We sell spare parts online for 1/16 scale radio-controlled cars, and steering servos are our most returned item.
We need a micro digital steering servo of the 17 g class, at the cheap end of the market, 200,000 a year.

1. It drops into the car's plain pocket, which takes a body of 28 x 13.2 mm, and is clamped there. Nothing may stand out from the long sides. The shaft is on the centre line, 7 mm from one end, with its tip 34 mm above the underside. The lead leaves at that end, where there is free room.
2. The car's own servo saver must fit the shaft: 48 fine serrations, 5.9 mm across, 4.2 mm long, held by a 2 mm screw.
3. Torque is at least 0.20 N m at stall on 7.4 V and 0.06 N m continuously. The drive must stand 0.28 N m at the shaft.
4. It turns 60° in 0.12 s or less on 6 V.
5. Supply is 7.4 V nominal, 4.8 to 8.4 V in use. The plug is JR type, red in the middle, and reaches a receiver 100 mm away.
6. Pulses of 1,000 to 2,000 µs give 45° each side of neutral. The shaft must stop itself before 100° each side.
7. Free play at the shaft is 3° at most.
8. Wheels jammed for a minute must not burn it out.
9. Mass is 17 g at most, lead included.
10. It runs outdoors in dust and splashes, not under water.
11. It ships in a thin bag, and buyers pull it out by the lead. That must not break a connection.
12. Owners must be able to open it with simple hand tools and replace worn drive parts.

The maker has a general small-parts shop with machining, sheet metal, plastics moulding, gear cutting and electronics assembly, and the usual suppliers of motors, castings, springs, fasteners and cable.

# The design

**What the pocket and the steering ask for**

The pocket fixes the plan at 28 x 13.2 mm. With 1.2 mm walls, 25.6 x 10.8 mm is left inside. The shaft position and the 4.2 mm spline leave just under 30 mm of height for everything else.

The worst load is 0.28 N m at the shaft. The servo saver softens blows from the wheels, so I add no clutch. The second case is a jammed wheel, which is a matter of heat.

**A motor that stands up**

A round 12 mm motor doesn't fit in 10.8 mm. A flat-sided can of 10 x 12 x 15 mm does. Lying down, it would take 16.4 mm of length with its boss and tail. A 9 mm position sensor beside it brings that to 25.4 of the 25.6 mm, with no room for a pinion, and the drive would need a right-angle mesh. So the motor stands upright at the far end. Its tail ends at z = 1.2, just above a floor at 1.05.

The sensor hangs beside it, directly under the output shaft, with the board beneath. A deck from z = 16.9 to 18 separates them from the gears.

Motors wear, and owners couldn't change one that was glued in. So deck and floor hold it endways with 0.15 mm to spare, its boss centres it and ribs at its flats keep it from turning. Four small crush ribs, up to 0.04 mm tight, stop it from rattling. Each bears on about 0.4 mm² of ABS at 45 MPa, so with friction of 0.3 I estimate 4 x 0.4 x 45 x 0.3 = 22 N to push the motor in or pull it out. Soldered wires would still tie it to the board, so they end in a two-way plug under the board, rated at 1 A.

**How much reduction**

The bought motor gives 2.2 mN m at stall and 15,000 rpm unloaded, both at 6 V. I assume 70% efficiency in the gears.

- Torque needs at least 0.20 / (0.0022 x 0.7) = 130:1.
- Speed, 60° in 0.12 s or 83 rpm, allows at most 15,000 / 83 = 180:1.

Three meshes would need about 5.2:1 each. An 8-tooth last pinion of module 0.5 would then drive a wheel 21 mm across, wider than the case. Four meshes of 33:7, 26:7, 25:8 and 21:8 give 144:1, and no wheel is over 11 mm.

**Four meshes on two pins**

In a row, the four centre distances add up to 26.45 mm before any wheel has its radius, which is too long. I fold the train: the first and third gears share a pin at x = -0.25, and the second runs at x = -6.85. That is only 0.6 mm from the motor axis, so a hood over the motor pinion carries the far pin.

Modules grow from 0.3, the shop's finest hob, to 0.5, and faces from 1.0 to 3.7 mm. At 0.28 N m the last mesh carries 0.28 / 0.00525 = 53 N along the pitch line. I estimate root stresses of up to 77 MPa. Plain acetal yields at about 65 MPa, and metal gears cost too much for a cheap servo. Nylon with 30% glass breaks at 100 to 110 MPa when moist, so the gears are PA6-GF30, moulded. The motor pinion is brass, because only 0.3 mm of metal lies between its tooth roots and the press-fitted shaft.

The pins are hardened steel, 1.2 mm across. The last mesh pushes 53.3 / cos 20° = 57 N on a 9.3 mm span, 2.1 mm from its upper end: 92 N mm, or about 545 MPa in bending. The third gear's other mesh adds to that, so soft wire won't do.

**Holding the output shaft**

Only 2 mm lie between the top of the output wheel and the deck above, too little for a usual ball bearing of 6 mm bore and 3 mm width. The shaft runs in the plastic: above in a 5.98 mm bore of the gear cover, below on a 3.5 mm post that rises from the gear deck.

The post takes about 80% of the mesh force, 45 N. Standing free, it would see 45 N x 6.85 mm at its foot, about 71 MPa, and ABS yields near 45. Three ribs up to z = 23.4 shorten the lever to 1.45 mm, which leaves about 16 MPa above them.

The sensor shaft passes freely through the post and keys into the output gear by a flat. A small crush rib presses the flat home, so play in the train stays out of the reading. The gear still pulls off by hand.

A lug on the output gear meets ribs in the gear cover 90° each side of neutral.

**A case in three layers**

Motor and electronics go in from below, gears from above, so the body is a middle case with a cover at each end. Welded or glued seams would stop owners from opening it. Four 1.4 x 22 mm thread-forming screws run up from the underside through the lower two layers and enter the gear cover by 3.2 mm.

All three are ABS mouldings, a process that suits 200,000 a year, with 0.5° of draft on most walls. Lips locate the gear cover and four fingers locate the bottom cover. The roof steps down from 29.6 to 26.8 mm where the gears beneath are lower.

The gears ask more of the moulds than general work. Pin seats must lie within a zone of 0.06 mm and most fitting diameters within ±0.015. That takes ground core pins and moulds trimmed after the first shots.

**Board, lead and a jammed wheel**

The board is 12.5 x 10.4 x 0.8 mm. The sensor is soldered straight into it. Ledges of the middle case and fingers of the bottom cover trap it.

It limits the motor to 0.77 A, which gives 0.0022 x 0.77 / 0.75 x 144 x 0.7 = 0.23 N m. After 1 s of stall it falls to 0.25 A. The motor has 6 / 0.75 = 8 Ω, so 0.25² x 8 = 0.5 W of heat remains.

The 120 mm lead leaves through a notch that the bottom cover closes to 0.9 mm. That squeezes its 1.1 mm cores by 18%, to take a tug before the solder joints do. White silicone covers the exit.

Motor, sensor, pins, screws, both plugs, the motor's socket, lead and sealant are bought.

**Putting it together and opening it again**

1. Press the pins into the middle case and the pinion on the motor. Solder the two wires with their plug to the motor's tags, then push the motor in from below.
2. Solder lead, motor socket and sensor to the board, and glue the sensor in with the board on it.
3. Plug the motor's wires in under the board, and fit the bottom cover.
4. Grease and stack the first, second and third gears. Set the sensor to neutral and slip on the output gear.
5. Fit the gear cover, drive the screws, test travel and centring, and apply the sealant.

For a gear change, the four screws free the gear cover. The sealant ends at z = 11.1, below the upper seam at 19.6, so it stays whole.

For a motor change, the owner also cuts the sealant across the lower seam and takes off the bottom cover. The plug then draws out, and the motor, which stands 4.6 mm out of the middle case, pulls out with its pinion. Fresh silicone closes the lead exit again.

**Check against the brief**

1. Pocket and shaft position: met at nominal size, 28 x 13.2 mm and 34 mm high, with the shaft 14 - 7 = 7 mm from the lead end. The outside still needs a tolerance, on the minus side only. The sealant stands 1.1 mm proud at the lead end only.
2. Servo saver: met, 48 serrations, 5.9 mm across and 34 - 29.8 = 4.2 mm long, with a 1.65 mm pilot for the screw.
3. Torque: met at stall by calculation, 0.23 N m at the current limit against 0.20. At 0.25 A it gives 0.07 N m; whether the motor stays cool enough to hold that is to be tested, and so is standing 0.28 N m. The teeth bear stalls, but not without end, and a hard blow can still strip them. How many stalls they bear must be counted, and the buyer asked at what torque the saver gives way.
4. Speed: 15,000 x 6 / 144 = 625°/s, so 60° take 0.10 s unloaded, against 0.12 s. Met at steady speed; the start is to be timed.
5. Plug and lead: met, with 120 mm of lead. Supply: the motor is rated for 4.8 to 8.4 V; the board is to be tested over that range.
6. Travel: lug and ribs meet at 90°, and their strength is to be tested. The 45° per pulse depends on the controller and is to be tested. A full stall against a stop would put about 51 N on 1.2 mm² of ABS, 42 MPa, close to yield, so the controller aims no further than 80° each side, whatever the pulse. But 0.28 N m from outside would bring about 52 MPa, over yield: lug and ribs need a larger contact face before release.
7. Free play: estimated at up to 2.3°, to be tested.
8. Jammed wheels: to be tested. It relies on the current limit. If the motor gets too hot, the 0.25 A must come down, but below 0.20 A the continuous torque is missed.
9. Mass: met, about 14 g without wire and 15 g with it, against 17 g.
10. Dust and splashes: to be tested. The shaft has no seal and the seams no gasket. A shaft seal and a coating on the board must be added; the model has neither yet.
11. Pull on the lead: to be tested, once the notch's grip is worked out. If the cores slip, they need a stop inside the case.
12. Opening: met. The four nylon gears lift out once four cross-recessed screws are undone. Motor and pinion are changed as one spare, since the motor is held without glue and its wires unplug. For that, owners have to cut and renew the sealant across the lower seam.

Price: not costed. The close mould work is the main risk to it, so mould quotes are needed first.

design.py (build123d, millimetres) builds the pieces and their assembly, and ends with product, the parts list, where each made piece names the folder of its shop programs. Its other words: bodies: what moves as one, the first standing still; joins: how the copies of a body hold; joints: a tree, each at 0 in the pose drawn; stops: copies that meet at the end of a range; couples: gears, screws, belts and cables; cables: drawn only; order: each copy with the way it comes from, and how far; show: about six seconds of the product at work; part_of: the larger machine; in_place: wound, tied or threaded where it sits; yearly: how many are made in a year; spec: the ratings, loads, sizes and flows of such a product; drives: what moves each axis; tolerances: datums, sizes and fits that matter, by piece. Part 1 of 2:

FILE: design.py
"""Micro digital RC servo of the 17 g class: three-part case without ears, four spur meshes, potentiometer feedback."""

import math
from collections import namedtuple

from build123d import *


# ---- Case. x runs from the middle of the case toward the lead, z up from the underside.
LENGTH, WIDTH, CORNER_R = 28, 13.2, 1
WALL, ROOF, FLOOR = 1.2, 1, 1.05
DRAFT, SHUT_OFF = 0.5, 4
LOWER_SEAM, UPPER_SEAM = 6.5, 19.6
LIP_H, LIP_PLAY, LIP_DRAFT = 0.9, 0.05, 2  # lips of the middle case and fingers of the bottom cover locate the covers; play on each side
LIP_SIDE_X, LIP_END_Y = (3.7, 9.3), 2
RIB, ROOM_CORNER_R, INSIDE_R = 1.2, 0.38, 0.25
LEAD_IN, TIP_CHAMFER = 0.2, 0.3  # at the mouths of holes, and on the tips that enter them

# Case screws
SCREW_X, SCREW_Y = 12.3, 4.85
SCREW_D, SCREW_L, SCREW_PITCH, HEAD_D, HEAD_H = 1.4, 22, 0.45, 2.4, 0.75
SCREW_HOLE, PILOT_D, PILOT_DEPTH, BOSS_R = 1.5, 1.1, 4, 1.7
SCREWS = [(sx * SCREW_X, sy * SCREW_Y) for sx in (-1, 1) for sy in (-1, 1)]
SCREW_WAIST = (LOWER_SEAM + UPPER_SEAM) / 2  # the holes of the middle case taper from both ends to here

# Gear cover
HIGH_DECK, LOW_DECK, EDGE_CHAMFER, BLEND_R = 29.6, 26.8, 0.8, 0.3
SLOPE_X, SLOPE_END_Z = -4.6, 24.8
PLATFORM_X, PLATFORM_W, PLATFORM_RUN_X, PLATFORM_RUN_Y = -11.9, 11.6, 1.1, 0.4
PANEL_RIM, PANEL_DEPTH = 0.5, 0.2
DIMPLE_X, DIMPLE_D, DIMPLE_DEPTH, PIP_D, PIP_H = -8.3, 2.5, 0.35, 1, 0.15
BUMP_X, BUMP_Y, BUMP_D, BUMP_TOP = -11.4, 5.4, 1.8, 25.8
TOWER_R, CAP_D, CAP_H, RING_D, RING_H = 4, 2.4, 0.6, 8.4, 0.2
LOW_CEILING, HIGH_CEILING = LOW_DECK - PANEL_DEPTH - ROOF, HIGH_DECK - ROOF
WHEEL_GAP = 0.15  # the side walls are scooped this far clear of the wheels

# Bottom cover
COVER_INSET, COVER_DRAFT, COVER_EDGE_R = 0.05, 1, 0.45
NOTCH_SIDE, NOTCH_DEPTH = 3.3, 0.8
WELL_D, WELL_DEPTH = 2.2, 0.3

# ---- Gear train, ratio 144:1
# Profile shift, addendum, dedendum and thinning (a gear's share of the backlash) are in modules.
# Modules and faces grow with the load: at 0.28 N m the roots of the last three meshes bear 63 to 77 MPa, at the board's current limit 63 at most.
# Every mesh keeps a contact ratio over 1 with its centres 0.1 too far apart, which is what seats and bores allow.
Gear = namedtuple("Gear", "module teeth shift addendum dedendum thinning")
MOTOR_PINION, WHEEL_1 = Gear(0.3, 7, 0.4, 0.95, 1.25, 0), Gear(0.3, 33, -0.4, 1, 1.2, 0.15)  # the finest hob is module 0.3
PINION_1, WHEEL_2 = Gear(0.4, 7, 0.5, 0.85, 1.2, 0), Gear(0.4, 26, -0.5, 1, 1, 0.1)
PINION_2, WHEEL_3 = Gear(0.4, 8, 0.25, 0.9, 1.15, 0.04), Gear(0.4, 25, -0.25, 0.95, 1.1, 0.04)
PINION_3, OUTPUT_WHEEL = Gear(0.5, 8, 0.3, 1, 1.1, 0.02), Gear(0.5, 21, -0.3, 0.75, 1.1, 0.04)
PRESSURE_ANGLE = 20
MESHES = [(MOTOR_PINION, WHEEL_1), (PINION_1, WHEEL_2), (PINION_2, WHEEL_3), (PINION_3, OUTPUT_WHEEL)]
CENTRES = [pinion.module * (pinion.teeth + wheel.teeth) / 2 for pinion, wheel in MESHES]
STAGES = [wheel.teeth / pinion.teeth for pinion, wheel in MESHES]
RATIO = math.prod(STAGES)

OUTPUT_X = 7
MIDDLE_X = OUTPUT_X - CENTRES[3]
FAR_X = MIDDLE_X - CENTRES[1]
MOTOR_X = MIDDLE_X - CENTRES[0]

# Heights in the gear room
DECK_UNDER, DECK_TOP, END_PLAY = 16.9, 18, 0.15
GEAR_1_Z, GEAR_2_Z, GEAR_3_Z, OUTPUT_Z = DECK_TOP + END_PLAY, 20.4, 21.6, 23.9
WHEEL_1_H, WHEEL_2_H, WHEEL_3_H, OUTPUT_WHEEL_H = 1, 1, 2.1, 3.7
GEAR_1_H, GEAR_2_H, GEAR_3_H = GEAR_3_Z - GEAR_1_Z, 3.4, 6.1
HUB_1_R, HUB_1_H = 2, GEAR_2_Z - 2 * END_PLAY - GEAR_1_Z - WHEEL_1_H  # the first pinion is solid below its mate, which backs its teeth
COLLAR_D, COLLAR_H = 2.1, 0.1  # thrust collar on top of each compound gear
WEB_1, WEB_2, WEB_3 = (2, 3.5, 0.5), (3.2, 4.4, 0.2), (2, 3.4, 0.6)  # inner radius, outer radius and depth of the relief under each wheel; the second runs outside the hood
DISH_1_R, DISH_1_H = 4.2, 0.35  # the first wheel's web is dished upward, so that its gates lie well clear of the deck
SEAT_D, SEAT_H, SEAT_ROOM_D = 2.5, 0.4, 2.8  # pin bosses reach into the first and second gear
COVER_SEAT_D = 3.2
PIN_D, PIN_GRIP, PIN_PLAY, GEAR_PLAY = 1.2, 0.01, 0.02, 0.04  # on the diameter: in the middle case, in the cover, in the gears
CRUSH_RIB_D, PIN_RIB_CRUSH = 0.3, 0.03  # three ribs in each lower seat grip the pin even where the hole comes out large
GEAR_BORE = PIN_D + GEAR_PLAY
SEAT_ZONE, FIT_BAND = 0.06, 0.015  # true position of the seats from the middle pin; plus and minus on the diameters that fit
SEAT_SLOT = 0.1  # the cover's far seat is slotted on the side that carries no load
MIDDLE_PIN_Z, MIDDLE_PIN_L, FAR_PIN_Z, FAR_PIN_L = 17.35, 11.8, 19.7, 6
HOOD_R, HOOD_UNDER, HOOD_TOP = 3.1, GEAR_1_Z + WHEEL_1_H + END_PLAY, GEAR_2_Z - END_PLAY  # hood over the motor pinion; it carries the far pin
POST_D, POST_JOURNAL_H, POST_PLAY = 3.5, 2, 0.06  # the top of the post round the sensor shaft is the lower bearing of the output gear
POST_TOP, POST_RIB_R, POST_RIB_TOP = OUTPUT_Z + POST_JOURNAL_H, 5, 23.4
POST_RIB_W, POST_RIB_TOP_R, POST_RIB_BLEND = 2, 2.5, 0.45  # three ribs rise from the deck and blend into the post under the output wheel
MOTOR_PINION_H, MOTOR_PINION_BORE = 1.3, 1
MOTOR_PINION_Z = GEAR_1_Z + WHEEL_1_H - MOTOR_PINION_H

# Output shaft
TOP_Z = 34
SPLINE_D, SPLINE_TEETH, SPLINE_DEPTH, SPLINE_EDGE_R = 5.9, 48, 0.15, 0.7  # fine serrations for the car's own servo saver
HORN_PILOT_D, HORN_PILOT_DEPTH, HORN_MOUTH_D = 1.65, 5, 2.2  # takes a 2 mm thread-forming horn screw
JOURNAL_D, JOURNAL_PLAY, SHOULDER_D = 5.9, 0.08, 7
OUTPUT_CORE = (2.5, 3.6, 0.6)  # inner radius, outer radius and depth of the groove in the underside
TRAVEL, LUG_W, LUG_R, STOP_W, STOP_GAP = 90, 1.8, 5.45, 1.6, END_PLAY + 0.05  # the lug meets a rib 90 deg each side of neutral

# ---- Motor: flat-sided can of the N20 size
MOTOR_D, MOTOR_FLATS, MOTOR_L, MOTOR_SHAFT_D = 12, 10, 15, 1
PINION_GRIP, KNURL_H, KNURL_RIDGES = 0.01, 0.04, 6  # the shaft's end is a press fit, with raised ridges that bite into the pinion
MOTOR_BOSS_D, MOTOR_BOSS_H, MOTOR_TAIL_D, MOTOR_TAIL_H = 4, 0.7, 4.4, 0.7
MOTOR_TAG_X, MOTOR_TAG_H = 4.6, 0.7  # the tags are bent over
ARMATURE_D, ARMATURE_L = 7.4, 9
PILOT_PLAY, MOTOR_GAP = 0.03, 0.1  # the front boss centres the motor; its can has a gap all round
MOTOR_RIB_D, MOTOR_RIB_L, MOTOR_RIB_CRUSH = 0.4, 2.4, 0.04  # four crush ribs grip its flats; about 22 N pushes it in or pulls it out
SUPPLY_VOLTS = 7.4
MOTOR_RPM, MOTOR_STALL, MOTOR_AMPS, EFFICIENCY = 15000, 0.0022, 0.75, 0.7  # at 6 V; N m and A at stall
LIMIT_AMPS, DESIGN_TORQUE = 0.77, 0.28

# ---- Potentiometer: it stands on the board
POT_SIDE, POT_H, POT_CORNER, POT_GAP = 9, 4, 1.5, 0.05
POT_FOOT_D, POT_FOOT_H, POT_FOOT_X = 1.2, 1, 3.8  # its foot and the shoulders of its terminals keep it off the board's parts
POT_TAG_X, POT_TAG_PITCH, POT_TAG_W, POT_TAG_T, POT_PIN_W, POT_PIN_TIP = -5.6, 2.5, 1, 0.3, 0.5, 0.7
POT_SHAFT_D, POT_FLAT, POT_KEY_L, POT_SHAFT_TOP, POT_PLAY = 1.5, 0.4, 3, 28.1, 0.12
# The output gear slips on the shaft; one small rib pushes the flat home, even in the largest seat, with about 22 N to put it on or take it off
KEY_PLAY, KEY_RIB_L, KEY_RIB_CRUSH = 0.08, 1.4, 0.05
KEY_BAND = 0.03  # plus and minus on the keyed seat, whose round, flat and rib are formed by one core pin

# ---- Control board
BOARD_X0, BOARD_X1, BOARD_W, BOARD_T, BOARD_PLAY = 0.1, 12.6, 10.4, 0.8, 0.1
BOARD_TOP = DECK_UNDER - POT_H - POT_FOOT_H
BOARD_Z = BOARD_TOP - BOARD_T
FINGER_Y, FINGER_W, END_FINGER_X = 4.15, 1.6, 9.2  # four fingers of the bottom cover back it
LEAD_HOLE_D, POT_HOLE_D = 0.7, 0.7
LEAD_HOLES = {"ground": (9.2, -1.7), "supply": (9.2, 0), "pulse": (9.2, 1.7)}
MOTOR_PLUG_X, MOTOR_PLUG_PITCH, MOTOR_PLUG_T, MOTOR_PLUG_W, MOTOR_PLUG_L = 6.8, 1, 2.1, 3.2, 3.9  # the motor's wires plug in under the board
MOTOR_SOCKET_H, MOTOR_SOCKET_WALL, MOTOR_SOCKET_BASE, MOTOR_PIN_W, MOTOR_PIN_L = 4.2, 0.4, 0.8, 0.3, 2
POT_HOLES = [(OUTPUT_X + POT_TAG_X, k * POT_TAG_PITCH) for k in (-1, 0, 1)]

# ---- Lead, seal and plug
CORE_D, WIRE_D, WIRE_BEND_R, LEAD_Z = 1.1, 0.6, 2, 8
LEAD_NOTCH_W, LEAD_NOTCH_H = 3.5, 0.9  # it squeezes the cores by 18%, which relieves their solder joints
SEAL_OUTLINE = [(0, 11.1), (2.6, 10.7), (3.8, 8.4), (3.1, 5.7), (0, 4.3)]  # y, z of one half
SEAL_RISE = [(-0.2, 1), (0.2, 0.97), (0.5, 0.84), (0.8, 0.64), (1.1, 0.5)]  # height above the end face, share of the outline
# JR-type servo plug: three sockets at 2.54 mm pitch for 0.64 mm square pins
PLUG_L, PLUG_W, PLUG_H, PLUG_PITCH, PLUG_KEY, PLUG_NOSE_R = 15, 7.8, 2.6, 2.54, 0.45, 0.3
PLUG_COLLAR_L, PLUG_COLLAR_W, PLUG_COLLAR_H = 5, 8.3, 3
SOCKET_W, SOCKET_H, SOCKET_FLOOR, SOCKET_FRONT = 2.05, 1.8, 0.4, 0.8
WINDOW_FROM, TONGUE_TIP, TONGUE_ROOT, TONGUE_W = -11.3, -8.8, -5.3, 1.3
CONTACT_W, CONTACT_T, CRIMP_X, CRIMP_L = 1.5, 0.2, -2.6, 1.6
PLUG_AT, PLUG_TURN = (2.8, -50.5), -21
SOCKET_Z = SOCKET_FLOOR + SOCKET_H / 2
# The ribbon as it lies, 120 mm long: x, y, z of the middle core, twist about it in degrees
RIBBON = [
    (15.6, 0, LEAD_Z, 0), (19.4, 0.2, 8.5, -20), (23.4, 0.1, 8.6, -30), (27.1, -0.5, 7.9, -28), (30.9, -2.6, 6.3, -15),
    (36, -6.6, 4.4, 15), (42.2, -11.2, 2.8, 45), (48.2, -16, 1.9, 62), (52.6, -21.4, 1.8, 80), (54, -27.4, 1.8, 93),
    (53.2, -33.8, 1.8, 94), (50.7, -40, 1.8, 88), (46.2, -45.9, 1.8, 82), (40.3, -50.2, 1.8, 86), (33.9, -53.3, 1.8, 97),
    (26.3, -54.8, 1.7, 115), (19.1, -55, 1.6, 130), (12.5, -54.3, 1.4, 155),
]

UP = (Align.CENTER, Align.CENTER, Align.MIN)


# ---------------------------------------------------------------- shared sketches and features
def lean(height, angle=DRAFT):
    return height * math.tan(math.radians(angle))


def polar(r, angle):
    return r * math.cos(math.radians(angle)), r * math.sin(math.radians(angle))


def at(z, sketch):
    return Pos(0, 0, z) * sketch


def drafted(sketch, start, end, angle=DRAFT, end_r=0):
    """A boss or pocket that has the sketch's size at height start and narrows toward height end, where its edge may be rounded."""
    way = math.copysign(1, end - start)
    with BuildPart() as feature:
        for face in sketch.faces():
            with BuildPart() as prism:
                extrude(at(start, face), amount=abs(end - start), dir=(0, 0, way))
                draft(prism.faces().sort_by(Axis.Z)[1:-1], Plane((0, 0, start), z_dir=(0, 0, way)), angle)
                if end_r:
                    fillet(prism.faces().sort_by(Axis.Z, reverse=way > 0)[0].edges(), end_r)
    return feature.part


def discs(d, *places):
    with BuildSketch() as sketch:
        with Locations(*places):
            Circle(d / 2)
    return sketch.sketch


def bars(*spans):
    """Rectangles given as (x0, x1, y0, y1)."""
    with BuildSketch() as sketch:
        for x0, x1, y0, y1 in spans:
            with Locations(((x0 + x1) / 2, (y0 + y1) / 2)):
                Rectangle(abs(x1 - x0), abs(y1 - y0))
    return sketch.sketch


def outline(inset=0.0):
    """The plan of the case."""
    with BuildSketch() as sketch:
        RectangleRounded(LENGTH - 2 * inset, WIDTH - 2 * inset, CORNER_R - inset)
    return sketch.sketch


def room(inset, boss_r=BOSS_R):
    """The plan of the inside, between the four screw bosses."""
    with BuildSketch() as sketch:
        Rectangle(LENGTH - 2 * inset, WIDTH - 2 * inset)
        with Locations(*[(x + math.copysign(boss_r, x), y + math.copysign(boss_r, y)) for x, y in SCREWS]):
            RectangleRounded(4 * boss_r, 4 * boss_r, boss_r, mode=Mode.SUBTRACT)
        fillet([v for v in sketch.vertices() if abs(v.X) > LENGTH / 2 - inset - 0.01 or abs(v.Y) > WIDTH / 2 - inset - 0.01], ROOM_CORNER_R)
    return sketch.sketch


def funnel(x, y, z, d, way, size=LEAD_IN):
    """The lead-in at the mouth of a hole that runs up (way = 1) or down (-1) from z."""
    with BuildPart() as feature:
        with Locations(Location((x, y, z), (0 if way > 0 else 180, 0, 0))):
            Cone(d / 2 + size, d / 2 - 0.1, size + 0.1, align=UP)
    return feature.part


def tip_radius(gear):
    return gear.module * (gear.teeth / 2 + gear.shift + gear.addendum)


def teeth(gear, toward):
    """Involute teeth with round roots. A wheel has a tooth, a pinion a gap, in the direction of its mate."""
    module, count, shift, _, dedendum, thinning = gear
    alpha, step = math.radians(PRESSURE_ANGLE), 360 / count
    base, tip, root = module * count / 2 * math.cos(alpha), tip_radius(gear), module * (count / 2 + shift - dedendum)
    start = max(base, root + 0.25 * module)
    involute = lambda a: math.tan(a) - a
    half = lambda r: math.degrees((math.pi / 2 + 2 * shift * math.tan(alpha) - thinning) / count + involute(alpha) - involute(math.acos(base / r)))
    radii = [start + (tip - start) * share for share in (0, 0.15, 0.4, 0.7, 1)]
    edges = []
    for k in range(count):
        a = toward + step * (k + (0.5 if shift > 0 else 0))
        edges += [
            Edge.make_spline([polar(r, a - half(r)) for r in radii]),
            Edge.make_three_point_arc(polar(tip, a - half(tip)), polar(tip, a), polar(tip, a + half(tip))),
            Edge.make_spline([polar(r, a + half(r)) for r in reversed(radii)]),
            Edge.make_three_point_arc(polar(start, a + half(start)), polar(root, a + step / 2), polar(start, a + step - half(start))),
        ]
    return Face(Wire(edges))


def serrations():
    """The spline's section: straight teeth, round at crest and root."""
    crest, step = SPLINE_D / 2 - 0.01, 360 / SPLINE_TEETH / 4
    radii = (crest - SPLINE_DEPTH / 2, crest, crest - SPLINE_DEPTH / 2, crest - SPLINE_DEPTH)
    points = [polar(radii[k % 4], k * step) for k in range(4 * SPLINE_TEETH + 1)]
    return Face(Wire([Edge.make_three_point_arc(*points[k:k + 3]) for k in range(0, 4 * SPLINE_TEETH, 2)]))


def d_section(play=0.0):
    """The flatted end of the potentiometer's shaft, or its seat, which has play on the round side only."""
    with BuildSketch() as sketch:
        Circle((POT_SHAFT_D + play) / 2)
        with Locations((POT_SHAFT_D / 2 - POT_FLAT + 1, 0)):
            Rectangle(2, 2, mode=Mode.SUBTRACT)
    return sketch.sketch


def wheel_1_room(top):
    """The room in which the first wheel goes down past the hood."""
    flare = lean(top - DECK_TOP, SHUT_OFF)
    return drafted(discs(2 * (tip_radius(WHEEL_1) + END_PLAY + flare), (MIDDLE_X, 0)), top, DECK_TOP, SHUT_OFF)


def motor_scoops(end):
    """What the motor's can takes out of the two far screw bosses, from the lower seam to height end."""
    with BuildSketch() as plan:
        add(discs(MOTOR_D + 2 * (MOTOR_GAP + lean(abs(end - LOWER_SEAM))), (MOTOR_X, 0)))
        add(bars(*[(-SCREW_X, BOSS_R + 0.5 - SCREW_X, s * (SCREW_Y - BOSS_R - 0.5), s * WIDTH / 2) for s in (-1, 1)]), mode=Mode.INTERSECT)
    return drafted(plan.sketch, LOWER_SEAM, end)


# ---------------------------------------------------------------- case
def make_gear_cover():
    step_inset = lean(LOW_DECK - UPPER_SEAM)
    drop = LOW_DECK - SLOPE_END_Z
    slope = drop / (SLOPE_X + LENGTH / 2)
    with BuildPart() as cover:
        extrude(at(UPPER_SEAM, outline()), amount=LOW_DECK - UPPER_SEAM, taper=DRAFT)
        # High deck and gear tower
        with BuildSketch(mode=Mode.PRIVATE) as deck:
            add(outline(step_inset))
            split(bisect_by=Plane.YZ)
            with Locations((MIDDLE_X, 0)):
                Circle(TOWER_R)
        add(drafted(deck.sketch, LOW_DECK, HIGH_DECK))
        chamfer(cover.faces().sort_by(Axis.Z)[-1].edges(), EDGE_CHAMFER)
        # The margins of the low deck slope away round a platform
        with BuildSketch(Plane.XZ):
            Polygon((SLOPE_X, LOW_DECK), (-LENGTH / 2, LOW_DECK), (-LENGTH / 2, SLOPE_END_Z), align=None)
        extrude(amount=WIDTH, both=True, mode=Mode.SUBTRACT)
        # Blends along the low deck, up the step and round the foot of the tower
        near_deck = [edge for edge in cover.edges() if SLOPE_END_Z - BLEND_R < edge.center().Z < HIGH_DECK - EDGE_CHAMFER - BLEND_R and edge.center().X < EDGE_CHAMFER]
        rim = [edge for edge in near_deck if abs(edge.center().Y) > WIDTH / 2 - EDGE_CHAMFER or edge.center().X < -SCREW_X]
        feet = [edge for edge in near_deck if edge not in rim and abs(edge.center().Z - LOW_DECK) < 0.01 and edge.center().X > SLOPE_X + 0.1]
        fillet(rim + feet, BLEND_R)
        foot = PLATFORM_W / 2 + PLATFORM_RUN_Y
        loft([at(SLOPE_END_Z, bars((PLATFORM_X - PLATFORM_RUN_X, SLOPE_X + 0.2, -foot, foot))),
              at(LOW_DECK, bars((PLATFORM_X, SLOPE_X + 0.2, -PLATFORM_W / 2, PLATFORM_W / 2)))], ruled=True)
        extrude(at(SLOPE_END_Z, discs(BUMP_D, (BUMP_X, -BUMP_Y), (BUMP_X, BUMP_Y))), amount=BUMP_TOP - SLOPE_END_Z, taper=3)
        # Label panel with its dimple
        edge = PLATFORM_W / 2 - PANEL_RIM
        add(drafted(bars((PLATFORM_X + PANEL_RIM, SLOPE_X, -edge, edge)), LOW_DECK, LOW_DECK - PANEL_DEPTH, 10), mode=Mode.SUBTRACT)
        dimple_floor = LOW_DECK - PANEL_DEPTH - DIMPLE_DEPTH
        add(drafted(discs(DIMPLE_D, (DIMPLE_X, 0)), LOW_DECK - PANEL_DEPTH, dimple_floor, 45), mode=Mode.SUBTRACT)
        extrude(at(dimple_floor, discs(PIP_D, (DIMPLE_X, 0))), amount=PIP_H, taper=30)
        # Ring round the shaft, cap over the middle pin
        extrude(at(HIGH_DECK, discs(RING_D, (OUTPUT_X, 0))), amount=RING_H, taper=15)
        extrude(at(HIGH_DECK, discs(CAP_D, (MIDDLE_X, 0))), amount=CAP_H, taper=3)
        fillet(cover.faces().sort_by(Axis.Z)[-1].edges(), CAP_H / 2)

        # Gear room, which follows the roof at a wall's distance
        with BuildPart(mode=Mode.SUBTRACT):
            add(drafted(room(WALL), UPPER_SEAM, HIGH_CEILING, end_r=INSIDE_R))
            for wheel, x, top in ((WHEEL_2, FAR_X, GEAR_2_Z + WHEEL_2_H), (WHEEL_3, MIDDLE_X, GEAR_3_Z + WHEEL_3_H), (OUTPUT_WHEEL, OUTPUT_X, OUTPUT_Z + OUTPUT_WHEEL_H)):
                end = HIGH_CEILING if wheel is OUTPUT_WHEEL else top + 2 * END_PLAY
                extrude(at(UPPER_SEAM, discs(2 * (tip_radius(wheel) + WHEEL_GAP + lean(top - UPPER_SEAM)), (x, 0))), amount=end - UPPER_SEAM, taper=DRAFT)
            with BuildSketch(Plane.XZ):
                Polygon((-LENGTH / 2, LOW_CEILING - slope * (SLOPE_X + LENGTH / 2)), (SLOPE_X, LOW_CEILING), (ROOF, LOW_CEILING),
                        (ROOF + lean(HIGH_DECK - LOW_CEILING), HIGH_DECK), (-LENGTH / 2, HIGH_DECK), align=None)
            extrude(amount=WIDTH, both=True, mode=Mode.SUBTRACT)
            half = PLATFORM_W / 2 - WALL
            add(drafted(bars((BOSS_R + 0.3 - SCREW_X, SLOPE_X + WALL, -half, half)), SLOPE_END_Z - WALL, LOW_CEILING, 1))
            extrude(at(LOW_CEILING, discs(2 * (TOWER_R - ROOF), (MIDDLE_X, 0))), amount=HIGH_CEILING - LOW_CEILING, taper=2)
        # Seats of the two gear pins
        for x, ceiling, gear_top, pin_top in ((MIDDLE_X, HIGH_CEILING, GEAR_3_Z + GEAR_3_H, MIDDLE_PIN_Z + MIDDLE_PIN_L),
                                              (FAR_X, LOW_CEILING, GEAR_2_Z + GEAR_2_H, FAR_PIN_Z + FAR_PIN_L)):
            face = gear_top + END_PLAY
            add(drafted(discs(COVER_SEAT_D, (x, 0)), ceiling, face, 1))
            extrude(at(face, discs(PIN_D + PIN_PLAY, (x, 0))), amount=pin_top + END_PLAY - face, mode=Mode.SUBTRACT)
            add(funnel(x, 0, face, PIN_D + PIN_PLAY, 1), mode=Mode.SUBTRACT)
        with BuildSketch(Plane.XY.offset(FAR_PIN_Z + FAR_PIN_L + END_PLAY)):
            with Locations((FAR_X + SEAT_SLOT / 2, 0)):
                SlotCenterToCenter(SEAT_SLOT, PIN_D + PIN_PLAY)
        extrude(amount=GEAR_2_Z + GEAR_2_H - FAR_PIN_Z - FAR_PIN_L, mode=Mode.SUBTRACT)
        # Stop ribs for the lug of the output gear
        stop_x, stop_under = OUTPUT_X - LUG_W / 2, OUTPUT_Z + OUTPUT_WHEEL_H + STOP_GAP
        add(drafted(bars(*[(stop_x - STOP_W, stop_x, s * SHOULDER_D / 2, s * (WIDTH - WALL) / 2) for s in (-1, 1)]), HIGH_CEILING, stop_under))
        # Bearing of the output shaft
        extrude(at(HIGH_CEILING, discs(JOURNAL_D + JOURNAL_PLAY, (OUTPUT_X, 0))), amount=ROOF + RING_H, mode=Mode.SUBTRACT)
        add(funnel(OUTPUT_X, 0, HIGH_CEILING, JOURNAL_D + JOURNAL_PLAY, 1), mode=Mode.SUBTRACT)
        # Screw pilots; under the high deck they run on to core the bosses out
        for x, y in SCREWS:
            depth = HIGH_CEILING - EDGE_CHAMFER / 2 - UPPER_SEAM if x > 0 else PILOT_DEPTH
            extrude(at(UPPER_SEAM, discs(PILOT_D + lean(PILOT_DEPTH), (x, y))), amount=depth, taper=DRAFT, mode=Mode.SUBTRACT)
        add([funnel(x, y, UPPER_SEAM, PILOT_D, 1) for x, y in SCREWS], mode=Mode.SUBTRACT)
    return cover.part


def make_middle_case():
    top_inset = WALL + lean(UPPER_SEAM - LOWER_SEAM)
    in_wall_x, in_wall_y = (LENGTH - WALL) / 2, (WIDTH - WALL) / 2
    with BuildPart() as case:
        extrude(at(LOWER_SEAM, outline()), amount=UPPER_SEAM - LOWER_SEAM, taper=DRAFT)
        # Cored from both ends to the gear deck
        add(drafted(room(WALL), LOWER_SEAM, DECK_UNDER, end_r=INSIDE_R), mode=Mode.SUBTRACT)
        chamfer(case.faces().sort_by(Axis.Z)[0].inner_wires()[0].edges(), LEAD_IN)
        extrude(at(LOWER_SEAM, discs(2 * BOSS_R, *[(x, y) for x, y in SCREWS if x < 0])), amount=LEAD_IN)
        add(motor_scoops(DECK_UNDER), mode=Mode.SUBTRACT)
        add(drafted(room(top_inset, BOSS_R + 0.1), UPPER_SEAM, DECK_TOP, end_r=INSIDE_R), mode=Mode.SUBTRACT)
        # Lips that locate the gear cover; the far ones stay under the second wheel
        x, y = (size / 2 - WALL - LIP_PLAY + lean(UPPER_SEAM - DECK_TOP, LIP_DRAFT) for size in (LENGTH, WIDTH))
        for sx, top in ((-1, HOOD_TOP), (1, UPPER_SEAM + LIP_H)):
            sides = [(sx * LIP_SIDE_X[0], sx * LIP_SIDE_X[1], sy * (y - RIB), sy * y) for sy in (-1, 1)]
            add(drafted(bars(*sides, (sx * (x - RIB), sx * x, -LIP_END_Y, LIP_END_Y)), DECK_TOP, top, LIP_DRAFT))
            chamfer(case.faces().group_by(Axis.Z)[-1].edges(), LEAD_IN)
        # Ribs and partition of the motor pocket
        near, far, flat = MOTOR_X + MOTOR_D / 2 + MOTOR_GAP, MOTOR_X - MOTOR_D / 2 - MOTOR_GAP, MOTOR_FLATS / 2 + MOTOR_GAP
        pocket = [(MOTOR_X + dx - RIB / 2, MOTOR_X + dx + RIB / 2, s * flat, s * in_wall_y) for dx in (-2, 2) for s in (-1, 1)]
        add(drafted(bars(*pocket, (-in_wall_x, far, -RIB / 2, RIB / 2)), DECK_UNDER, LOWER_SEAM + 1.5))
        grip = MOTOR_FLATS / 2 - MOTOR_RIB_CRUSH + MOTOR_RIB_D / 2
        add(drafted(discs(MOTOR_RIB_D, *[(MOTOR_X + dx, s * grip) for dx in (-2, 2) for s in (-1, 1)]), DECK_UNDER, DECK_UNDER - MOTOR_RIB_L))
        add(drafted(bars((near, near + RIB, -in_wall_y, in_wall_y)), DECK_UNDER, DECK_UNDER - POT_H))
        # Ribs that centre and key the potentiometer; those at the sides end as ledges for the board
        side = POT_SIDE / 2 + POT_GAP
        ledges = [(OUTPUT_X + dx - RIB / 2, OUTPUT_X + dx + RIB / 2, s * side, s * in_wall_y) for dx in (-2, 2) for s in (-1, 1)]
        add(drafted(bars(*ledges), DECK_UNDER, BOARD_TOP + BOARD_PLAY))
        add(drafted(bars((near + RIB / 2, OUTPUT_X - side, -RIB / 2, RIB / 2), (OUTPUT_X + side, in_wall_x, -RIB / 2, RIB / 2)), DECK_UNDER, DECK_UNDER - POT_H / 2))
        # Guides for the board's end and for the fingers of the bottom cover
        stop = BOARD_X0 - BOARD_PLAY
        add(drafted(bars(*[(stop - RIB, stop, s * FINGER_Y, s * in_wall_y) for s in (-1, 1)]), DECK_UNDER, LOWER_SEAM + 0.5, end_r=TIP_CHAMFER))
        # Hood over the motor pinion, open toward the first wheel
        extrude(at(DECK_TOP, discs(2 * HOOD_R, (MOTOR_X, 0))), amount=HOOD_TOP - DECK_TOP, taper=1)
        extrude(at(HOOD_TOP, discs(SEAT_D, (FAR_X, 0))), amount=GEAR_2_Z + SEAT_H - HOOD_TOP, taper=3)
        add(wheel_1_room(GEAR_2_Z + SEAT_H), mode=Mode.SUBTRACT)
        pilot = discs(MOTOR_BOSS_D + PILOT_PLAY, (MOTOR_X, 0))
        extrude(at(DECK_UNDER, pilot), amount=MOTOR_BOSS_H, mode=Mode.SUBTRACT)
        add(drafted(pilot, DECK_UNDER + MOTOR_BOSS_H, HOOD_UNDER), mode=Mode.SUBTRACT)
        add(funnel(MOTOR_X, 0, DECK_UNDER, MOTOR_BOSS_D + PILOT_PLAY, 1), mode=Mode.SUBTRACT)
        # Seats of the gear pins
        extrude(at(DECK_TOP, discs(SEAT_D, (MIDDLE_X, 0))), amount=GEAR_1_Z + SEAT_H - DECK_TOP, taper=3)
        for x, floor, top in ((MIDDLE_X, MIDDLE_PIN_Z, GEAR_1_Z + SEAT_H), (FAR_X, FAR_PIN_Z, GEAR_2_Z + SEAT_H)):
            with BuildSketch(Plane.XY.offset(floor)), Locations((x, 0)):
                Circle((PIN_D - PIN_GRIP) / 2)
                with PolarLocations((PIN_D + CRUSH_RIB_D) / 2 - PIN_RIB_CRUSH, 3):
                    Circle(CRUSH_RIB_D / 2, mode=Mode.SUBTRACT)
            extrude(amount=top - floor, mode=Mode.SUBTRACT)
            add(funnel(x, 0, top, PIN_D - PIN_GRIP, -1, LEAD_IN / 2), mode=Mode.SUBTRACT)
        # Ribbed post: the output gear turns on its top, and the sensor shaft passes freely through it
        add(drafted(discs(POST_D + 2 * lean(OUTPUT_Z - DECK_TOP), (OUTPUT_X, 0)), DECK_TOP, OUTPUT_Z))
        extrude(at(OUTPUT_Z, discs(POST_D, (OUTPUT_X, 0))), amount=POST_JOURNAL_H)
        chamfer(case.faces().sort_by(Axis.Z)[-1].edges(), TIP_CHAMFER)
        levels = [(z, r, POST_RIB_W / 2 - lean(z - DECK_TOP)) for z, r in ((DECK_TOP, POST_RIB_R), (UPPER_SEAM + LIP_H, POST_RIB_R), (POST_RIB_TOP, POST_RIB_TOP_R))]
        with BuildPart(mode=Mode.PRIVATE) as rib:
            loft([at(z, bars((POST_D / 4, r, -half, half))) for z, r, half in levels], ruled=True)
        with Locations((OUTPUT_X, 0)), PolarLocations(0, 3, -90, 270):
            add(rib.part)
        fillet(case.edges().filter_by(GeomType.CIRCLE).filter_by_position(Axis.Z, POST_RIB_TOP - 0.01, POST_RIB_TOP + 0.01), POST_RIB_BLEND)
        mouth = POT_SHAFT_D + POT_PLAY + 2 * lean(POST_TOP - DECK_UNDER)
        extrude(at(DECK_UNDER, discs(mouth, (OUTPUT_X, 0))), amount=POST_TOP - DECK_UNDER, taper=DRAFT, mode=Mode.SUBTRACT)
        add(funnel(OUTPUT_X, 0, DECK_UNDER, mouth, 1), mode=Mode.SUBTRACT)
        # Screw holes
        mouths = discs(SCREW_HOLE + 2 * lean(SCREW_WAIST - LOWER_SEAM), *SCREWS)
        extrude(at(LOWER_SEAM, mouths), amount=SCREW_WAIST - LOWER_SEAM, taper=DRAFT, mode=Mode.SUBTRACT)
        add(drafted(mouths, UPPER_SEAM, SCREW_WAIST), mode=Mode.SUBTRACT)
        # Notch for the lead, under the sealant
        add(lead_notch(), mode=Mode.SUBTRACT)
    return case.part


def lead_notch():
    height = LEAD_Z + LEAD_NOTCH_H / 2 - LOWER_SEAM
    half = LEAD_NOTCH_W / 2 + lean(height, SHUT_OFF)
    with BuildPart() as feature:
        extrude(at(LOWER_SEAM, bars((LENGTH / 2 - 1.3 * WALL, LENGTH / 2 + WALL, -half, half))), amount=height, taper=SHUT_OFF)
    return feature.part


def make_bottom_cover():
    inset = WALL + COVER_INSET
    in_wall_y = (WIDTH - WALL) / 2
    with BuildPart() as cover:
        add(drafted(outline(COVER_INSET), LOWER_SEAM, 0, COVER_DRAFT))
        fillet(cover.faces().sort_by(Axis.Z)[0].edges(), COVER_EDGE_R)
        # Corner notches for the screw heads, and the well in the middle
        with BuildSketch():
            with Locations(*[(math.copysign(LENGTH / 2, x), math.copysign(WIDTH / 2, y)) for x, y in SCREWS]):
                RectangleRounded(2 * NOTCH_SIDE, 2 * NOTCH_SIDE, HEAD_D / 2)
        extrude(amount=NOTCH_DEPTH, taper=5, mode=Mode.SUBTRACT)
        extrude(discs(WELL_D, (0, 0)), amount=WELL_DEPTH, taper=30, mode=Mode.SUBTRACT)
        add(drafted(discs(PIP_D + 0.1, (0, 0)), WELL_DEPTH, 0, 5))
        # Inside, with a dome behind the well
        add(drafted(room(inset), LOWER_SEAM, FLOOR, end_r=INSIDE_R), mode=Mode.SUBTRACT)
        add(motor_scoops(FLOOR + INSIDE_R), mode=Mode.SUBTRACT)
        extrude(at(FLOOR, discs(WELL_D + WALL, (0, 0))), amount=WELL_DEPTH / 2, taper=45)
        # Four fingers run up into the middle case, locate the cover and back the board
        guide = BOARD_X0 - BOARD_PLAY + LIP_PLAY - lean(DECK_UNDER - FLOOR)
        fingers = [(x, x + FINGER_W, s * FINGER_Y, s * in_wall_y) for x in (guide, END_FINGER_X) for s in (-1, 1)]
        with BuildPart():
            add(drafted(bars(*fingers), FLOOR, BOARD_Z - BOARD_PLAY))
            with BuildPart(mode=Mode.INTERSECT):
                extrude(outline(), amount=LOWER_SEAM)
                add(drafted(room(WALL + LIP_PLAY, BOSS_R + LIP_PLAY), LOWER_SEAM, BOARD_Z))
        chamfer(cover.faces().group_by(Axis.Z)[-1].edges(), TIP_CHAMFER)
        # Tongue that pinches the lead in its notch
        half = LEAD_NOTCH_W / 2 + lean(LEAD_Z + LEAD_NOTCH_H / 2 - LOWER_SEAM, SHUT_OFF) - 0.08
        extrude(at(LOWER_SEAM, bars((LENGTH / 2 - inset, LENGTH / 2 - COVER_INSET, -half, half))), amount=LEAD_Z - LEAD_NOTCH_H / 2 - LOWER_SEAM, taper=SHUT_OFF)
        # Screw holes
        add(drafted(discs(SCREW_HOLE + 2 * lean(LOWER_SEAM - NOTCH_DEPTH), *SCREWS), LOWER_SEAM, NOTCH_DEPTH), mode=Mode.SUBTRACT)
    return cover.part


# ---------------------------------------------------------------- gears, hidden by the gear cover
def relief(inner, outer, depth):
    """The section of a drafted, round-cornered groove in the underside of a gear."""
    with BuildSketch() as section:
        Polygon((inner, 0), (outer, 0), (outer - 0.15, depth), (inner + 0.15, depth), align=None)
        fillet(section.vertices().group_by(Axis.Y)[-1], INSIDE_R)
    return section.sketch


def compound_gear(wheel, pinion, toward, wheel_h, height, web, seat=False, hubs=()):
    """A wheel with a pinion on top. toward: the directions of their mates. The relief under the wheel thins its web and hides the gates."""
    with BuildPart() as gear:
        extrude(teeth(wheel, toward[0]), amount=wheel_h)
        extrude(at(wheel_h, teeth(pinion, toward[1])), amount=height - wheel_h - COLLAR_H)
        for hub_r, hub_h in hubs:
            extrude(at(wheel_h, discs(2 * hub_r, (0, 0))), amount=hub_h, taper=DRAFT)
        extrude(at(height - COLLAR_H, discs(COLLAR_D, (0, 0))), amount=COLLAR_H)
        with BuildSketch(Plane.XZ):
            r, foot = GEAR_BORE / 2, SEAT_H if seat else 0
            mouth = [(SEAT_ROOM_D / 2 + 0.05, 0), (SEAT_ROOM_D / 2, foot)] if seat else []
            Polygon((0, 0), *mouth, (r + LEAD_IN, foot), (r, foot + LEAD_IN), (r, height), (0, height), align=None)
            add(relief(*web))
        revolve(axis=Axis.Z, mode=Mode.SUBTRACT)
    return gear.part


def make_first_gear():
    return compound_gear(WHEEL_1, PINION_1, (180, 180), WHEEL_1_H, GEAR_1_H, WEB_1, seat=True, hubs=[(DISH_1_R, DISH_1_H), (HUB_1_R, HUB_1_H)])


def make_second_gear():
    return compound_gear(WHEEL_2, PINION_2, (0, 0), WHEEL_2_H, GEAR_2_H, WEB_2, seat=True)


def make_third_gear():
    return compound_gear(WHEEL_3, PINION_3, (180, 0), WHEEL_3_H, GEAR_3_H, WEB_3)


def make_output_gear():
    top, shoulder, spline_foot = TOP_Z - OUTPUT_Z, HIGH_CEILING - END_PLAY - OUTPUT_Z, HIGH_DECK + RING_H - OUTPUT_Z
    with BuildPart() as gear:
        # Shaft with its serrations and rounded top edge
        Cylinder(JOURNAL_D / 2, spline_foot, align=UP)
        extrude(at(spline_foot, serrations()), amount=top - spline_foot)
        with BuildSketch(Plane.XZ) as blank:
            Rectangle(SPLINE_D / 2 + 0.02, top, align=(Align.MIN, Align.MIN))
            fillet(blank.vertices().group_by(Axis.Y)[-1].sort_by(Axis.X)[-1], SPLINE_EDGE_R)
        revolve(axis=Axis.Z, mode=Mode.INTERSECT)
        # Wheel, thrust shoulder and stop lug
        extrude(teeth(OUTPUT_WHEEL, 180), amount=OUTPUT_WHEEL_H)
        extrude(at(OUTPUT_WHEEL_H, discs(SHOULDER_D, (0, 0))), amount=shoulder - OUTPUT_WHEEL_H, taper=1)
        with BuildSketch():  # it fills a tooth gap on the side that never meshes
            add(bars((JOURNAL_D / 2 + 0.1, LUG_R + 1, -LUG_W / 2, LUG_W / 2)))
            Circle(LUG_R, mode=Mode.INTERSECT)
        extrude(amount=shoulder)
        # Pilot of the horn screw; the underside is cored out, and has the bearing that runs on the post
        with BuildSketch(Plane.XZ):
            floor, r = top - HORN_PILOT_DEPTH, HORN_PILOT_D / 2
            Polygon((0, floor), (r - lean(HORN_PILOT_DEPTH), floor), (r, top - 0.4), (HORN_MOUTH_D / 2, top), (0, top), align=None)
            r = (POST_D + POST_PLAY) / 2
            Polygon((0, 0), (r + LEAD_IN, 0), (r, LEAD_IN), (r, POST_JOURNAL_H), (0, POST_JOURNAL_H), align=None)
            add(relief(*OUTPUT_CORE))
        revolve(axis=Axis.Z, mode=Mode.SUBTRACT)
        # Keyed seat for the sensor shaft, with its crush rib opposite the flat
        seat_end = POT_SHAFT_TOP + LEAD_IN - OUTPUT_Z
        extrude(at(POST_JOURNAL_H, d_section(KEY_PLAY)), amount=seat_end - POST_JOURNAL_H, mode=Mode.SUBTRACT)
        extrude(at(seat_end, discs(CRUSH_RIB_D, (KEY_RIB_CRUSH - (POT_SHAFT_D + CRUSH_RIB_D) / 2, 0))), amount=-KEY_RIB_L)
        add(funnel(0, 0, POST_JOURNAL_H, POT_SHAFT_D + KEY_PLAY, 1), mode=Mode.SUBTRACT)
    return gear.part


def make_motor_pinion():
    with BuildPart() as pinion:
        extrude(teeth(MOTOR_PINION, 0), amount=MOTOR_PINION_H)
        Cylinder(MOTOR_PINION_BORE / 2, MOTOR_PINION_H, align=UP, mode=Mode.SUBTRACT)
        add(funnel(0, 0, 0, MOTOR_PINION_BORE, 1, LEAD_IN / 2), mode=Mode.SUBTRACT)
    return pinion.part


def gear_pin(length):
    with BuildPart() as pin:
        Cylinder(PIN_D / 2, length, align=UP)
        chamfer(pin.edges().filter_by(GeomType.CIRCLE), 0.1)
    return pin.part


def make_middle_pin():
    return gear_pin(MIDDLE_PIN_L)


def make_far_pin():
    return gear_pin(FAR_PIN_L)


# ---------------------------------------------------------------- motor, sensor, board
def make_motor():  # front face on z = 0
    with BuildPart() as motor:
        with BuildSketch():
            Circle(MOTOR_D / 2)
            Rectangle(MOTOR_D, MOTOR_FLATS, mode=Mode.INTERSECT)
        extrude(amount=-MOTOR_L)
        fillet(motor.faces().sort_by(Axis.Z)[-1].edges(), 0.4)
        Cylinder(MOTOR_BOSS_D / 2, MOTOR_BOSS_H, align=UP)
        extrude(at(-MOTOR_L, discs(MOTOR_TAIL_D, (0, 0))), amount=-MOTOR_TAIL_H)
        extrude(at(-MOTOR_L, bars(*[(s * MOTOR_TAG_X - 0.6, s * MOTOR_TAG_X + 0.6, -0.1, 0.1) for s in (-1, 1)])), amount=-MOTOR_TAG_H)
        extrude(at(-MOTOR_L, discs(MOTOR_SHAFT_D + 0.04, (0, 0))), amount=MOTOR_L + MOTOR_BOSS_H, mode=Mode.SUBTRACT)
        extrude(at(-1.4, discs(ARMATURE_D + 0.5, (0, 0))), amount=-ARMATURE_L - 0.2, mode=Mode.SUBTRACT)
    return motor.part


def make_motor_rotor():
    with BuildPart() as rotor:
        seat = MOTOR_PINION_Z - DECK_UNDER
        extrude(at(0.1 - MOTOR_L, discs(MOTOR_SHAFT_D, (0, 0))), amount=MOTOR_L - 0.1 + seat)
        with BuildSketch(Plane.XY.offset(seat)):
            Circle((MOTOR_PINION_BORE + PINION_GRIP) / 2)
            with PolarLocations(MOTOR_PINION_BORE / 2 - KNURL_H, KNURL_RIDGES):
                RegularPolygon(2 * KNURL_H, 4)
        extrude(amount=MOTOR_PINION_H)
        extrude(at(-1.5, discs(ARMATURE_D, (0, 0))), amount=-ARMATURE_L)
    return rotor.part


def make_potentiometer():  # mounting face on z = 0
    with BuildPart() as pot:
        with BuildSketch() as plan:
            Rectangle(POT_SIDE, POT_SIDE)
            chamfer(plan.vertices().group_by(Axis.X)[-1], POT_CORNER)
        extrude(amount=-POT_H)
        chamfer(pot.faces().sort_by(Axis.Z)[-1].edges(), 0.3)
        extrude(at(-POT_H, discs(POT_FOOT_D, (POT_FOOT_X, 0))), amount=-POT_FOOT_H)
        # Three terminals leave its side and turn down through the board
        outer, inner = POT_TAG_X - POT_TAG_T / 2, POT_TAG_X + POT_TAG_T / 2
        for end, width, height in ((-POT_SIDE / 2, POT_TAG_W, POT_TAG_T), (inner, POT_TAG_W, -POT_FOOT_H), (inner, POT_PIN_W, -POT_FOOT_H - BOARD_T - POT_PIN_TIP)):
            extrude(at(-POT_H, bars(*[(outer, end, y - width / 2, y + width / 2) for _, y in POT_HOLES])), amount=height)
        extrude(discs(POT_SHAFT_D + 0.04, (0, 0)), amount=-POT_H / 2, mode=Mode.SUBTRACT)
        extrude(at(-POT_H / 2, discs(POT_SIDE - 2, (0, 0))), amount=-1, mode=Mode.SUBTRACT)
    return pot.part


def make_potentiometer_shaft():
    key_z = POT_SHAFT_TOP - POT_KEY_L - DECK_UNDER
    with BuildPart() as shaft:
        extrude(at(-POT_H / 2 - 0.05, discs(POT_SIDE - 2.4, (0, 0))), amount=-0.9)  # wiper carrier
        extrude(at(-POT_H / 2 - 0.05, discs(POT_SHAFT_D, (0, 0))), amount=POT_H / 2 + 0.05 + key_z)
        extrude(at(key_z, d_section()), amount=POT_KEY_L)
        chamfer(shaft.faces().sort_by(Axis.Z)[-1].edges(), 0.15)
    return shaft.part

def board_outline():
    """The board's plan: it is notched round the two screw bosses at the cable end."""
    with BuildSketch() as plan:
        add(bars((BOARD_X0, BOARD_X1, -BOARD_W / 2, BOARD_W / 2)))
        r = BOSS_R + 2 * BOARD_PLAY
        with Locations(*[(SCREW_X + r, s * (SCREW_Y + r)) for s in (-1, 1)]):
            RectangleRounded(4 * r, 4 * r, r, mode=Mode.SUBTRACT)
    return plan.sketch


def make_control_board():
    with BuildPart() as board:
        extrude(board_outline(), amount=BOARD_T)
        extrude(discs(LEAD_HOLE_D, *LEAD_HOLES.values()), amount=BOARD_T, mode=Mode.SUBTRACT)
        extrude(discs(POT_HOLE_D, *POT_HOLES), amount=BOARD_T, mode=Mode.SUBTRACT)
    return board.part


def motor_ways(width):
    """The two pins of the motor's socket, or their bores in the plug."""
    return bars(*[(-width / 2, width / 2, (s * MOTOR_PLUG_PITCH - width) / 2, (s * MOTOR_PLUG_PITCH + width) / 2) for s in (-1, 1)])


def make_motor_socket():  # board face on z = 0, mouth toward -z
    x, y = MOTOR_PLUG_T / 2, MOTOR_PLUG_W / 2
    with BuildPart() as socket:
        extrude(bars((-x - MOTOR_SOCKET_WALL, x + MOTOR_SOCKET_WALL, -y - MOTOR_SOCKET_WALL, y + MOTOR_SOCKET_WALL)), amount=-MOTOR_SOCKET_H)
        extrude(at(-MOTOR_SOCKET_BASE, bars((-x, x, -y, y))), amount=MOTOR_SOCKET_BASE - MOTOR_SOCKET_H, mode=Mode.SUBTRACT)
        extrude(at(-MOTOR_SOCKET_BASE, motor_ways(MOTOR_PIN_W)), amount=-MOTOR_PIN_L)
    return socket.part


def make_motor_plug():  # in the place of its socket
    x, y = MOTOR_PLUG_T / 2, MOTOR_PLUG_W / 2
    with BuildPart() as plug:
        extrude(at(-MOTOR_SOCKET_BASE, bars((-x, x, -y, y))), amount=-MOTOR_PLUG_L)
        extrude(at(-MOTOR_SOCKET_BASE, motor_ways(MOTOR_PIN_W + 0.1)), amount=-MOTOR_PIN_L - 0.2, mode=Mode.SUBTRACT)
    return plug.part


# ---------------------------------------------------------------- screws, seal, plug
def make_case_screw():  # bearing face on z = 0, shank toward -z
    with BuildPart() as screw:
        Cylinder(HEAD_D / 2, HEAD_H, align=UP)
        fillet(screw.edges().sort_by(Axis.Z)[-1], 0.5)
        extrude(discs(SCREW_D, (0, 0)), amount=-SCREW_L)
        chamfer(screw.edges().sort_by(Axis.Z)[0], 0.25)
        for turn in (0, 90):  # cross recess
            with BuildSketch(Plane.XZ.rotated((0, 0, turn))):
                Polygon((-0.8, HEAD_H), (-0.25, 0.1), (0.25, 0.1), (0.8, HEAD_H), align=None)
            extrude(amount=0.17, both=True, mode=Mode.SUBTRACT)
    return screw.part


def make_cable_seal():
    half = [(y, z - LEAD_Z) for y, z in SEAL_OUTLINE]
    rim = half + [(-y, z) for y, z in reversed(half[1:-1])]
    with BuildPart() as seal:
        for rise, share in SEAL_RISE:
            with BuildSketch(Plane.YZ.offset(LENGTH / 2 + rise)):
                with BuildLine():
                    Spline([(y * share, LEAD_Z + z * share * (share + 1) / 2) for y, z in rim], periodic=True)
                make_face()
        loft()
        # It takes the shape of the end face and of the three cores
        extrude(at(LOWER_SEAM, outline()), amount=UPPER_SEAM - LOWER_SEAM, taper=DRAFT, mode=Mode.SUBTRACT)
        add(drafted(outline(COVER_INSET), LOWER_SEAM, 0, COVER_DRAFT), mode=Mode.SUBTRACT)
        with BuildSketch(Plane.YZ):
            with Locations((0, LEAD_Z)):
                SlotOverall(3 * CORE_D, CORE_D)
        extrude(amount=LENGTH, mode=Mode.SUBTRACT)
    return seal.part


def make_plug_housing():  # wire end on x = 0, latch side on z = 0
    ways = [k * PLUG_PITCH for k in (-1, 0, 1)]
    with BuildPart() as plug:
        with BuildSketch() as plan:
            add(bars((-PLUG_L, -PLUG_COLLAR_L, -PLUG_W / 2, PLUG_W / 2)))
            fillet(plan.vertices().group_by(Axis.X)[0], 0.5)
        extrude(amount=PLUG_H)
        fillet(plug.edges().filter_by(Plane.XY).filter_by(lambda edge: edge.center().X < -PLUG_COLLAR_L - 1), PLUG_NOSE_R)
        with BuildSketch(Plane.YZ):  # keying chamfers
            with Locations((-PLUG_W / 2, PLUG_H), (PLUG_W / 2, PLUG_H)):
                RegularPolygon(PLUG_KEY, 4)
        extrude(amount=-PLUG_L, mode=Mode.SUBTRACT)
        extrude(bars((-PLUG_COLLAR_L, 0, -PLUG_COLLAR_W / 2, PLUG_COLLAR_W / 2)), amount=PLUG_COLLAR_H)
        # Contact chambers and pin entries
        extrude(at(SOCKET_FLOOR, bars(*[(SOCKET_FRONT - PLUG_L, 0, y - SOCKET_W / 2, y + SOCKET_W / 2) for y in ways])), amount=SOCKET_H, mode=Mode.SUBTRACT)
        extrude(at(SOCKET_FLOOR, bars(*[(1 - PLUG_COLLAR_L, 0, y - SOCKET_W / 2, y + SOCKET_W / 2) for y in ways])), amount=PLUG_COLLAR_H - 2 * SOCKET_FLOOR, mode=Mode.SUBTRACT)
        with BuildSketch(Plane.YZ.offset(-PLUG_L)):
            with Locations(*[(y, SOCKET_Z) for y in ways]):
                Rectangle(1.5, 1.5)
        extrude(amount=SOCKET_FRONT, taper=22, mode=Mode.SUBTRACT)
        # Windows and latch tongues
        tongues = bars(*[(TONGUE_TIP, TONGUE_ROOT, y - TONGUE_W / 2, y + TONGUE_W / 2) for y in ways])
        extrude(bars(*[(WINDOW_FROM, TONGUE_ROOT, y - SOCKET_W / 2, y + SOCKET_W / 2) for y in ways]), amount=SOCKET_FLOOR, mode=Mode.SUBTRACT)
        extrude(tongues, amount=SOCKET_FLOOR)
        for y in ways:
            with BuildSketch(Plane.XZ.offset(-y)):
                Polygon((TONGUE_TIP, SOCKET_FLOOR), (TONGUE_TIP + 1.5, SOCKET_FLOOR), (TONGUE_TIP, SOCKET_FLOOR + 0.5), align=None)
            extrude(amount=TONGUE_W / 2, both=True)
    return plug.part


def make_plug_contact():  # on the axis of its chamber
    front, rear = SOCKET_FRONT + 0.1 - PLUG_L, TONGUE_TIP - 0.05
    with BuildPart() as contact:
        with BuildSketch(Plane.YZ.offset(front)):  # socket box
            RectangleRounded(CONTACT_W, SOCKET_H - 0.06, 0.3)
            Rectangle(CONTACT_W - 2 * CONTACT_T, SOCKET_H - 0.06 - 2 * CONTACT_T, mode=Mode.SUBTRACT)
        extrude(amount=rear - front)
        extrude(at(-SOCKET_H / 2, bars((WINDOW_FROM + 1.3, WINDOW_FROM + 1.7, -1, 1))), amount=0.5, mode=Mode.SUBTRACT)
        extrude(at(CORE_D / 2 + 0.05, bars((rear - 0.5, CRIMP_X + CRIMP_L, -0.4, 0.4))), amount=CONTACT_T)  # spine
        for x, bore in ((CRIMP_X - CRIMP_L - 0.8, 0.7), (CRIMP_X, CORE_D + 0.04)):  # wire and insulation crimps
            with BuildSketch(Plane.YZ.offset(x)):
                Circle(CORE_D / 2 + CONTACT_T)
                Circle(bore / 2, mode=Mode.SUBTRACT)
            extrude(amount=CRIMP_L)
    return contact.part


PLUG = Location((*PLUG_AT, 0), (0, 0, PLUG_TURN))

if __name__ == "__main__":
    screw, contact = make_case_screw(), make_plug_contact()
    assembly = Compound(children=[
        Location((0, 0, 0)) * make_middle_case(),  # Middle case-1
        Location((0, 0, 0)) * make_gear_cover(),  # Gear cover-1
        Location((0, 0, 0)) * make_bottom_cover(),  # Bottom cover-1
        Location((OUTPUT_X, 0, OUTPUT_Z)) * make_output_gear(),  # Output gear-1
        Location((MIDDLE_X, 0, GEAR_3_Z)) * make_third_gear(),  # Third gear-1
        Location((FAR_X, 0, GEAR_2_Z)) * make_second_gear(),  # Second gear-1
        Location((MIDDLE_X, 0, GEAR_1_Z)) * make_first_gear(),  # First gear-1
        Location((MOTOR_X, 0, MOTOR_PINION_Z)) * make_motor_pinion(),  # Motor pinion-1
        Location((MIDDLE_X, 0, MIDDLE_PIN_Z)) * make_middle_pin(),  # Middle pin-1
        Location((FAR_X, 0, FAR_PIN_Z)) * make_far_pin(),  # Far pin-1
        Location((MOTOR_X, 0, DECK_UNDER)) * make_motor(),  # Motor-1
        Location((MOTOR_X, 0, DECK_UNDER)) * make_motor_rotor(),  # Motor rotor-1
        Location((OUTPUT_X, 0, DECK_UNDER)) * make_potentiometer(),  # Potentiometer-1
        Location((OUTPUT_X, 0, DECK_UNDER)) * make_potentiometer_shaft(),  # Potentiometer shaft-1
        Location((0, 0, BOARD_Z)) * make_control_board(),  # Control board-1
        Location((MOTOR_PLUG_X, 0, BOARD_Z)) * make_motor_socket(),  # Motor socket-1
        Location((MOTOR_PLUG_X, 0, BOARD_Z)) * make_motor_plug(),  # Motor plug-1
        *[Location((x, y, NOTCH_DEPTH), (180, 0, 0)) * screw for x, y in SCREWS],  # Case screw
        Location((0, 0, 0)) * make_cable_seal(),  # Cable seal-1
        PLUG * make_plug_housing(),  # Plug housing-1
        *[PLUG * Location((0, k * PLUG_PITCH, SOCKET_Z)) * contact for k in (-1, 0, 1)],  # Plug contact
    ])


# ---------------------------------------------------------------- wiring
def on_case(point, direction):
    return ["case", [round(v, 3) for v in Vector(point)], [round(v, 3) for v in Vector(direction).normalized()]]


def way(points, first, last):
    """A cable's run through points, with its direction at each."""
    points = [Vector(p) for p in points]
    between = [(b - a).normalized() + (c - b).normalized() for a, b, c in zip(points, points[1:], points[2:])]
    return [on_case(point, direction) for point, direction in zip(points, [first, *between, last])]


def lead_core(k, hole):
    """Core k (-1 brown, 0 red, 1 yellow): down from its hole in the board, through the notch, along the ribbon and into its socket."""
    x, y = hole
    bend = BOARD_Z - LEAD_Z
    inside = [on_case((x, y, BOARD_Z), (0, 0, -1)), on_case((x + bend, k * CORE_D, LEAD_Z), (1, 0, 0))]
    spine = [Vector(*station[:3]) for station in RIBBON] + [Vector(*PLUG_AT, SOCKET_Z)]
    points = []
    for before, here, after, station in zip(spine, spine[1:], spine[2:], RIBBON[1:]):
        along = (after - before).normalized()
        left, twist = Vector(0, 0, 1).cross(along).normalized(), math.radians(station[3])
        points.append(here + (left * math.cos(twist) + along.cross(left) * math.sin(twist)) * k * CORE_D)
    mouth, crimp = ((PLUG * Pos(u, k * PLUG_PITCH, SOCKET_Z)).position for u in (0, CRIMP_X))
    exit_point = (LENGTH / 2 + SEAL_RISE[-1][0], k * CORE_D, LEAD_Z)
    return inside + way([exit_point, *points, mouth], (1, 0, 0), crimp - mouth) + [on_case(crimp, crimp - mouth)]


def motor_wire(side):
    """Down from the plug and along the floor to the near (side = 1) or far (-1) tag of the motor. The far wire passes round the motor's tail."""
    z, r, bow = DECK_UNDER - MOTOR_L - MOTOR_TAG_H + WIRE_D / 2, WIRE_BEND_R, MOTOR_TAIL_D / 2 + 2 * WIRE_D
    x, y, tag = MOTOR_PLUG_X, -side * MOTOR_PLUG_PITCH / 2, MOTOR_X + side * MOTOR_TAG_X
    run = [((x, y, BOARD_Z - MOTOR_SOCKET_BASE - MOTOR_PLUG_L), (0, 0, -1)), ((x, y, z + r), (0, 0, -1)), ((x - r, y, z), (-1, 0, 0)),
           ((MOTOR_X + MOTOR_TAG_X + r, -side * r, z), (-1, 0, 0))]
    if side < 0:
        run.append(((tag + bow, bow, z), (-1, 0, 0)))
    run.append(((tag, 0, z), (0, side, 0)))
    return [on_case(point, direction) for point, direction in run]


def fit(x, z, **more):
    """The tolerance of a round face that fits, by a point on it or on its axis."""
    return {"at": [round(x, 3), 0, round(z, 3)], "size": [-FIT_BAND, FIT_BAND], **more}


MOTOR = "brushed DC motor N20, 10 x 12 x 15, knurled shaft 1, 6 V (4.8 to 8.4 V), 15000 rpm, stall 2.2 mN m at 0.75 A, suppressed by a ring varistor"
POT = "servo potentiometer 9 mm, 5k linear, 220 deg, D shaft 1.5, with board pins"
JR_PLUG = "JR servo plug, 3 crimp sockets at 2.54 mm pitch, 3 A"
MOTOR_CONNECTOR = "2-way wire-to-board connector, 1 mm pitch, 1 A, top-entry socket for surface mounting, with crimped plug"
STALL = round(MOTOR_STALL * LIMIT_AMPS / MOTOR_AMPS * RATIO * EFFICIENCY, 2)
CASE_SCREWS = [f"Case screw-{k + 1}" for k in range(len(SCREWS))]
CONTACTS = [f"Plug contact-{k}" for k in (1, 2, 3)]
Z = [0, 0, 1]

product = {
    "name": "Micro digital RC servo, 17 g class, nylon gears",
    "yearly": 200000,
    "part_of": "radio-controlled model car",
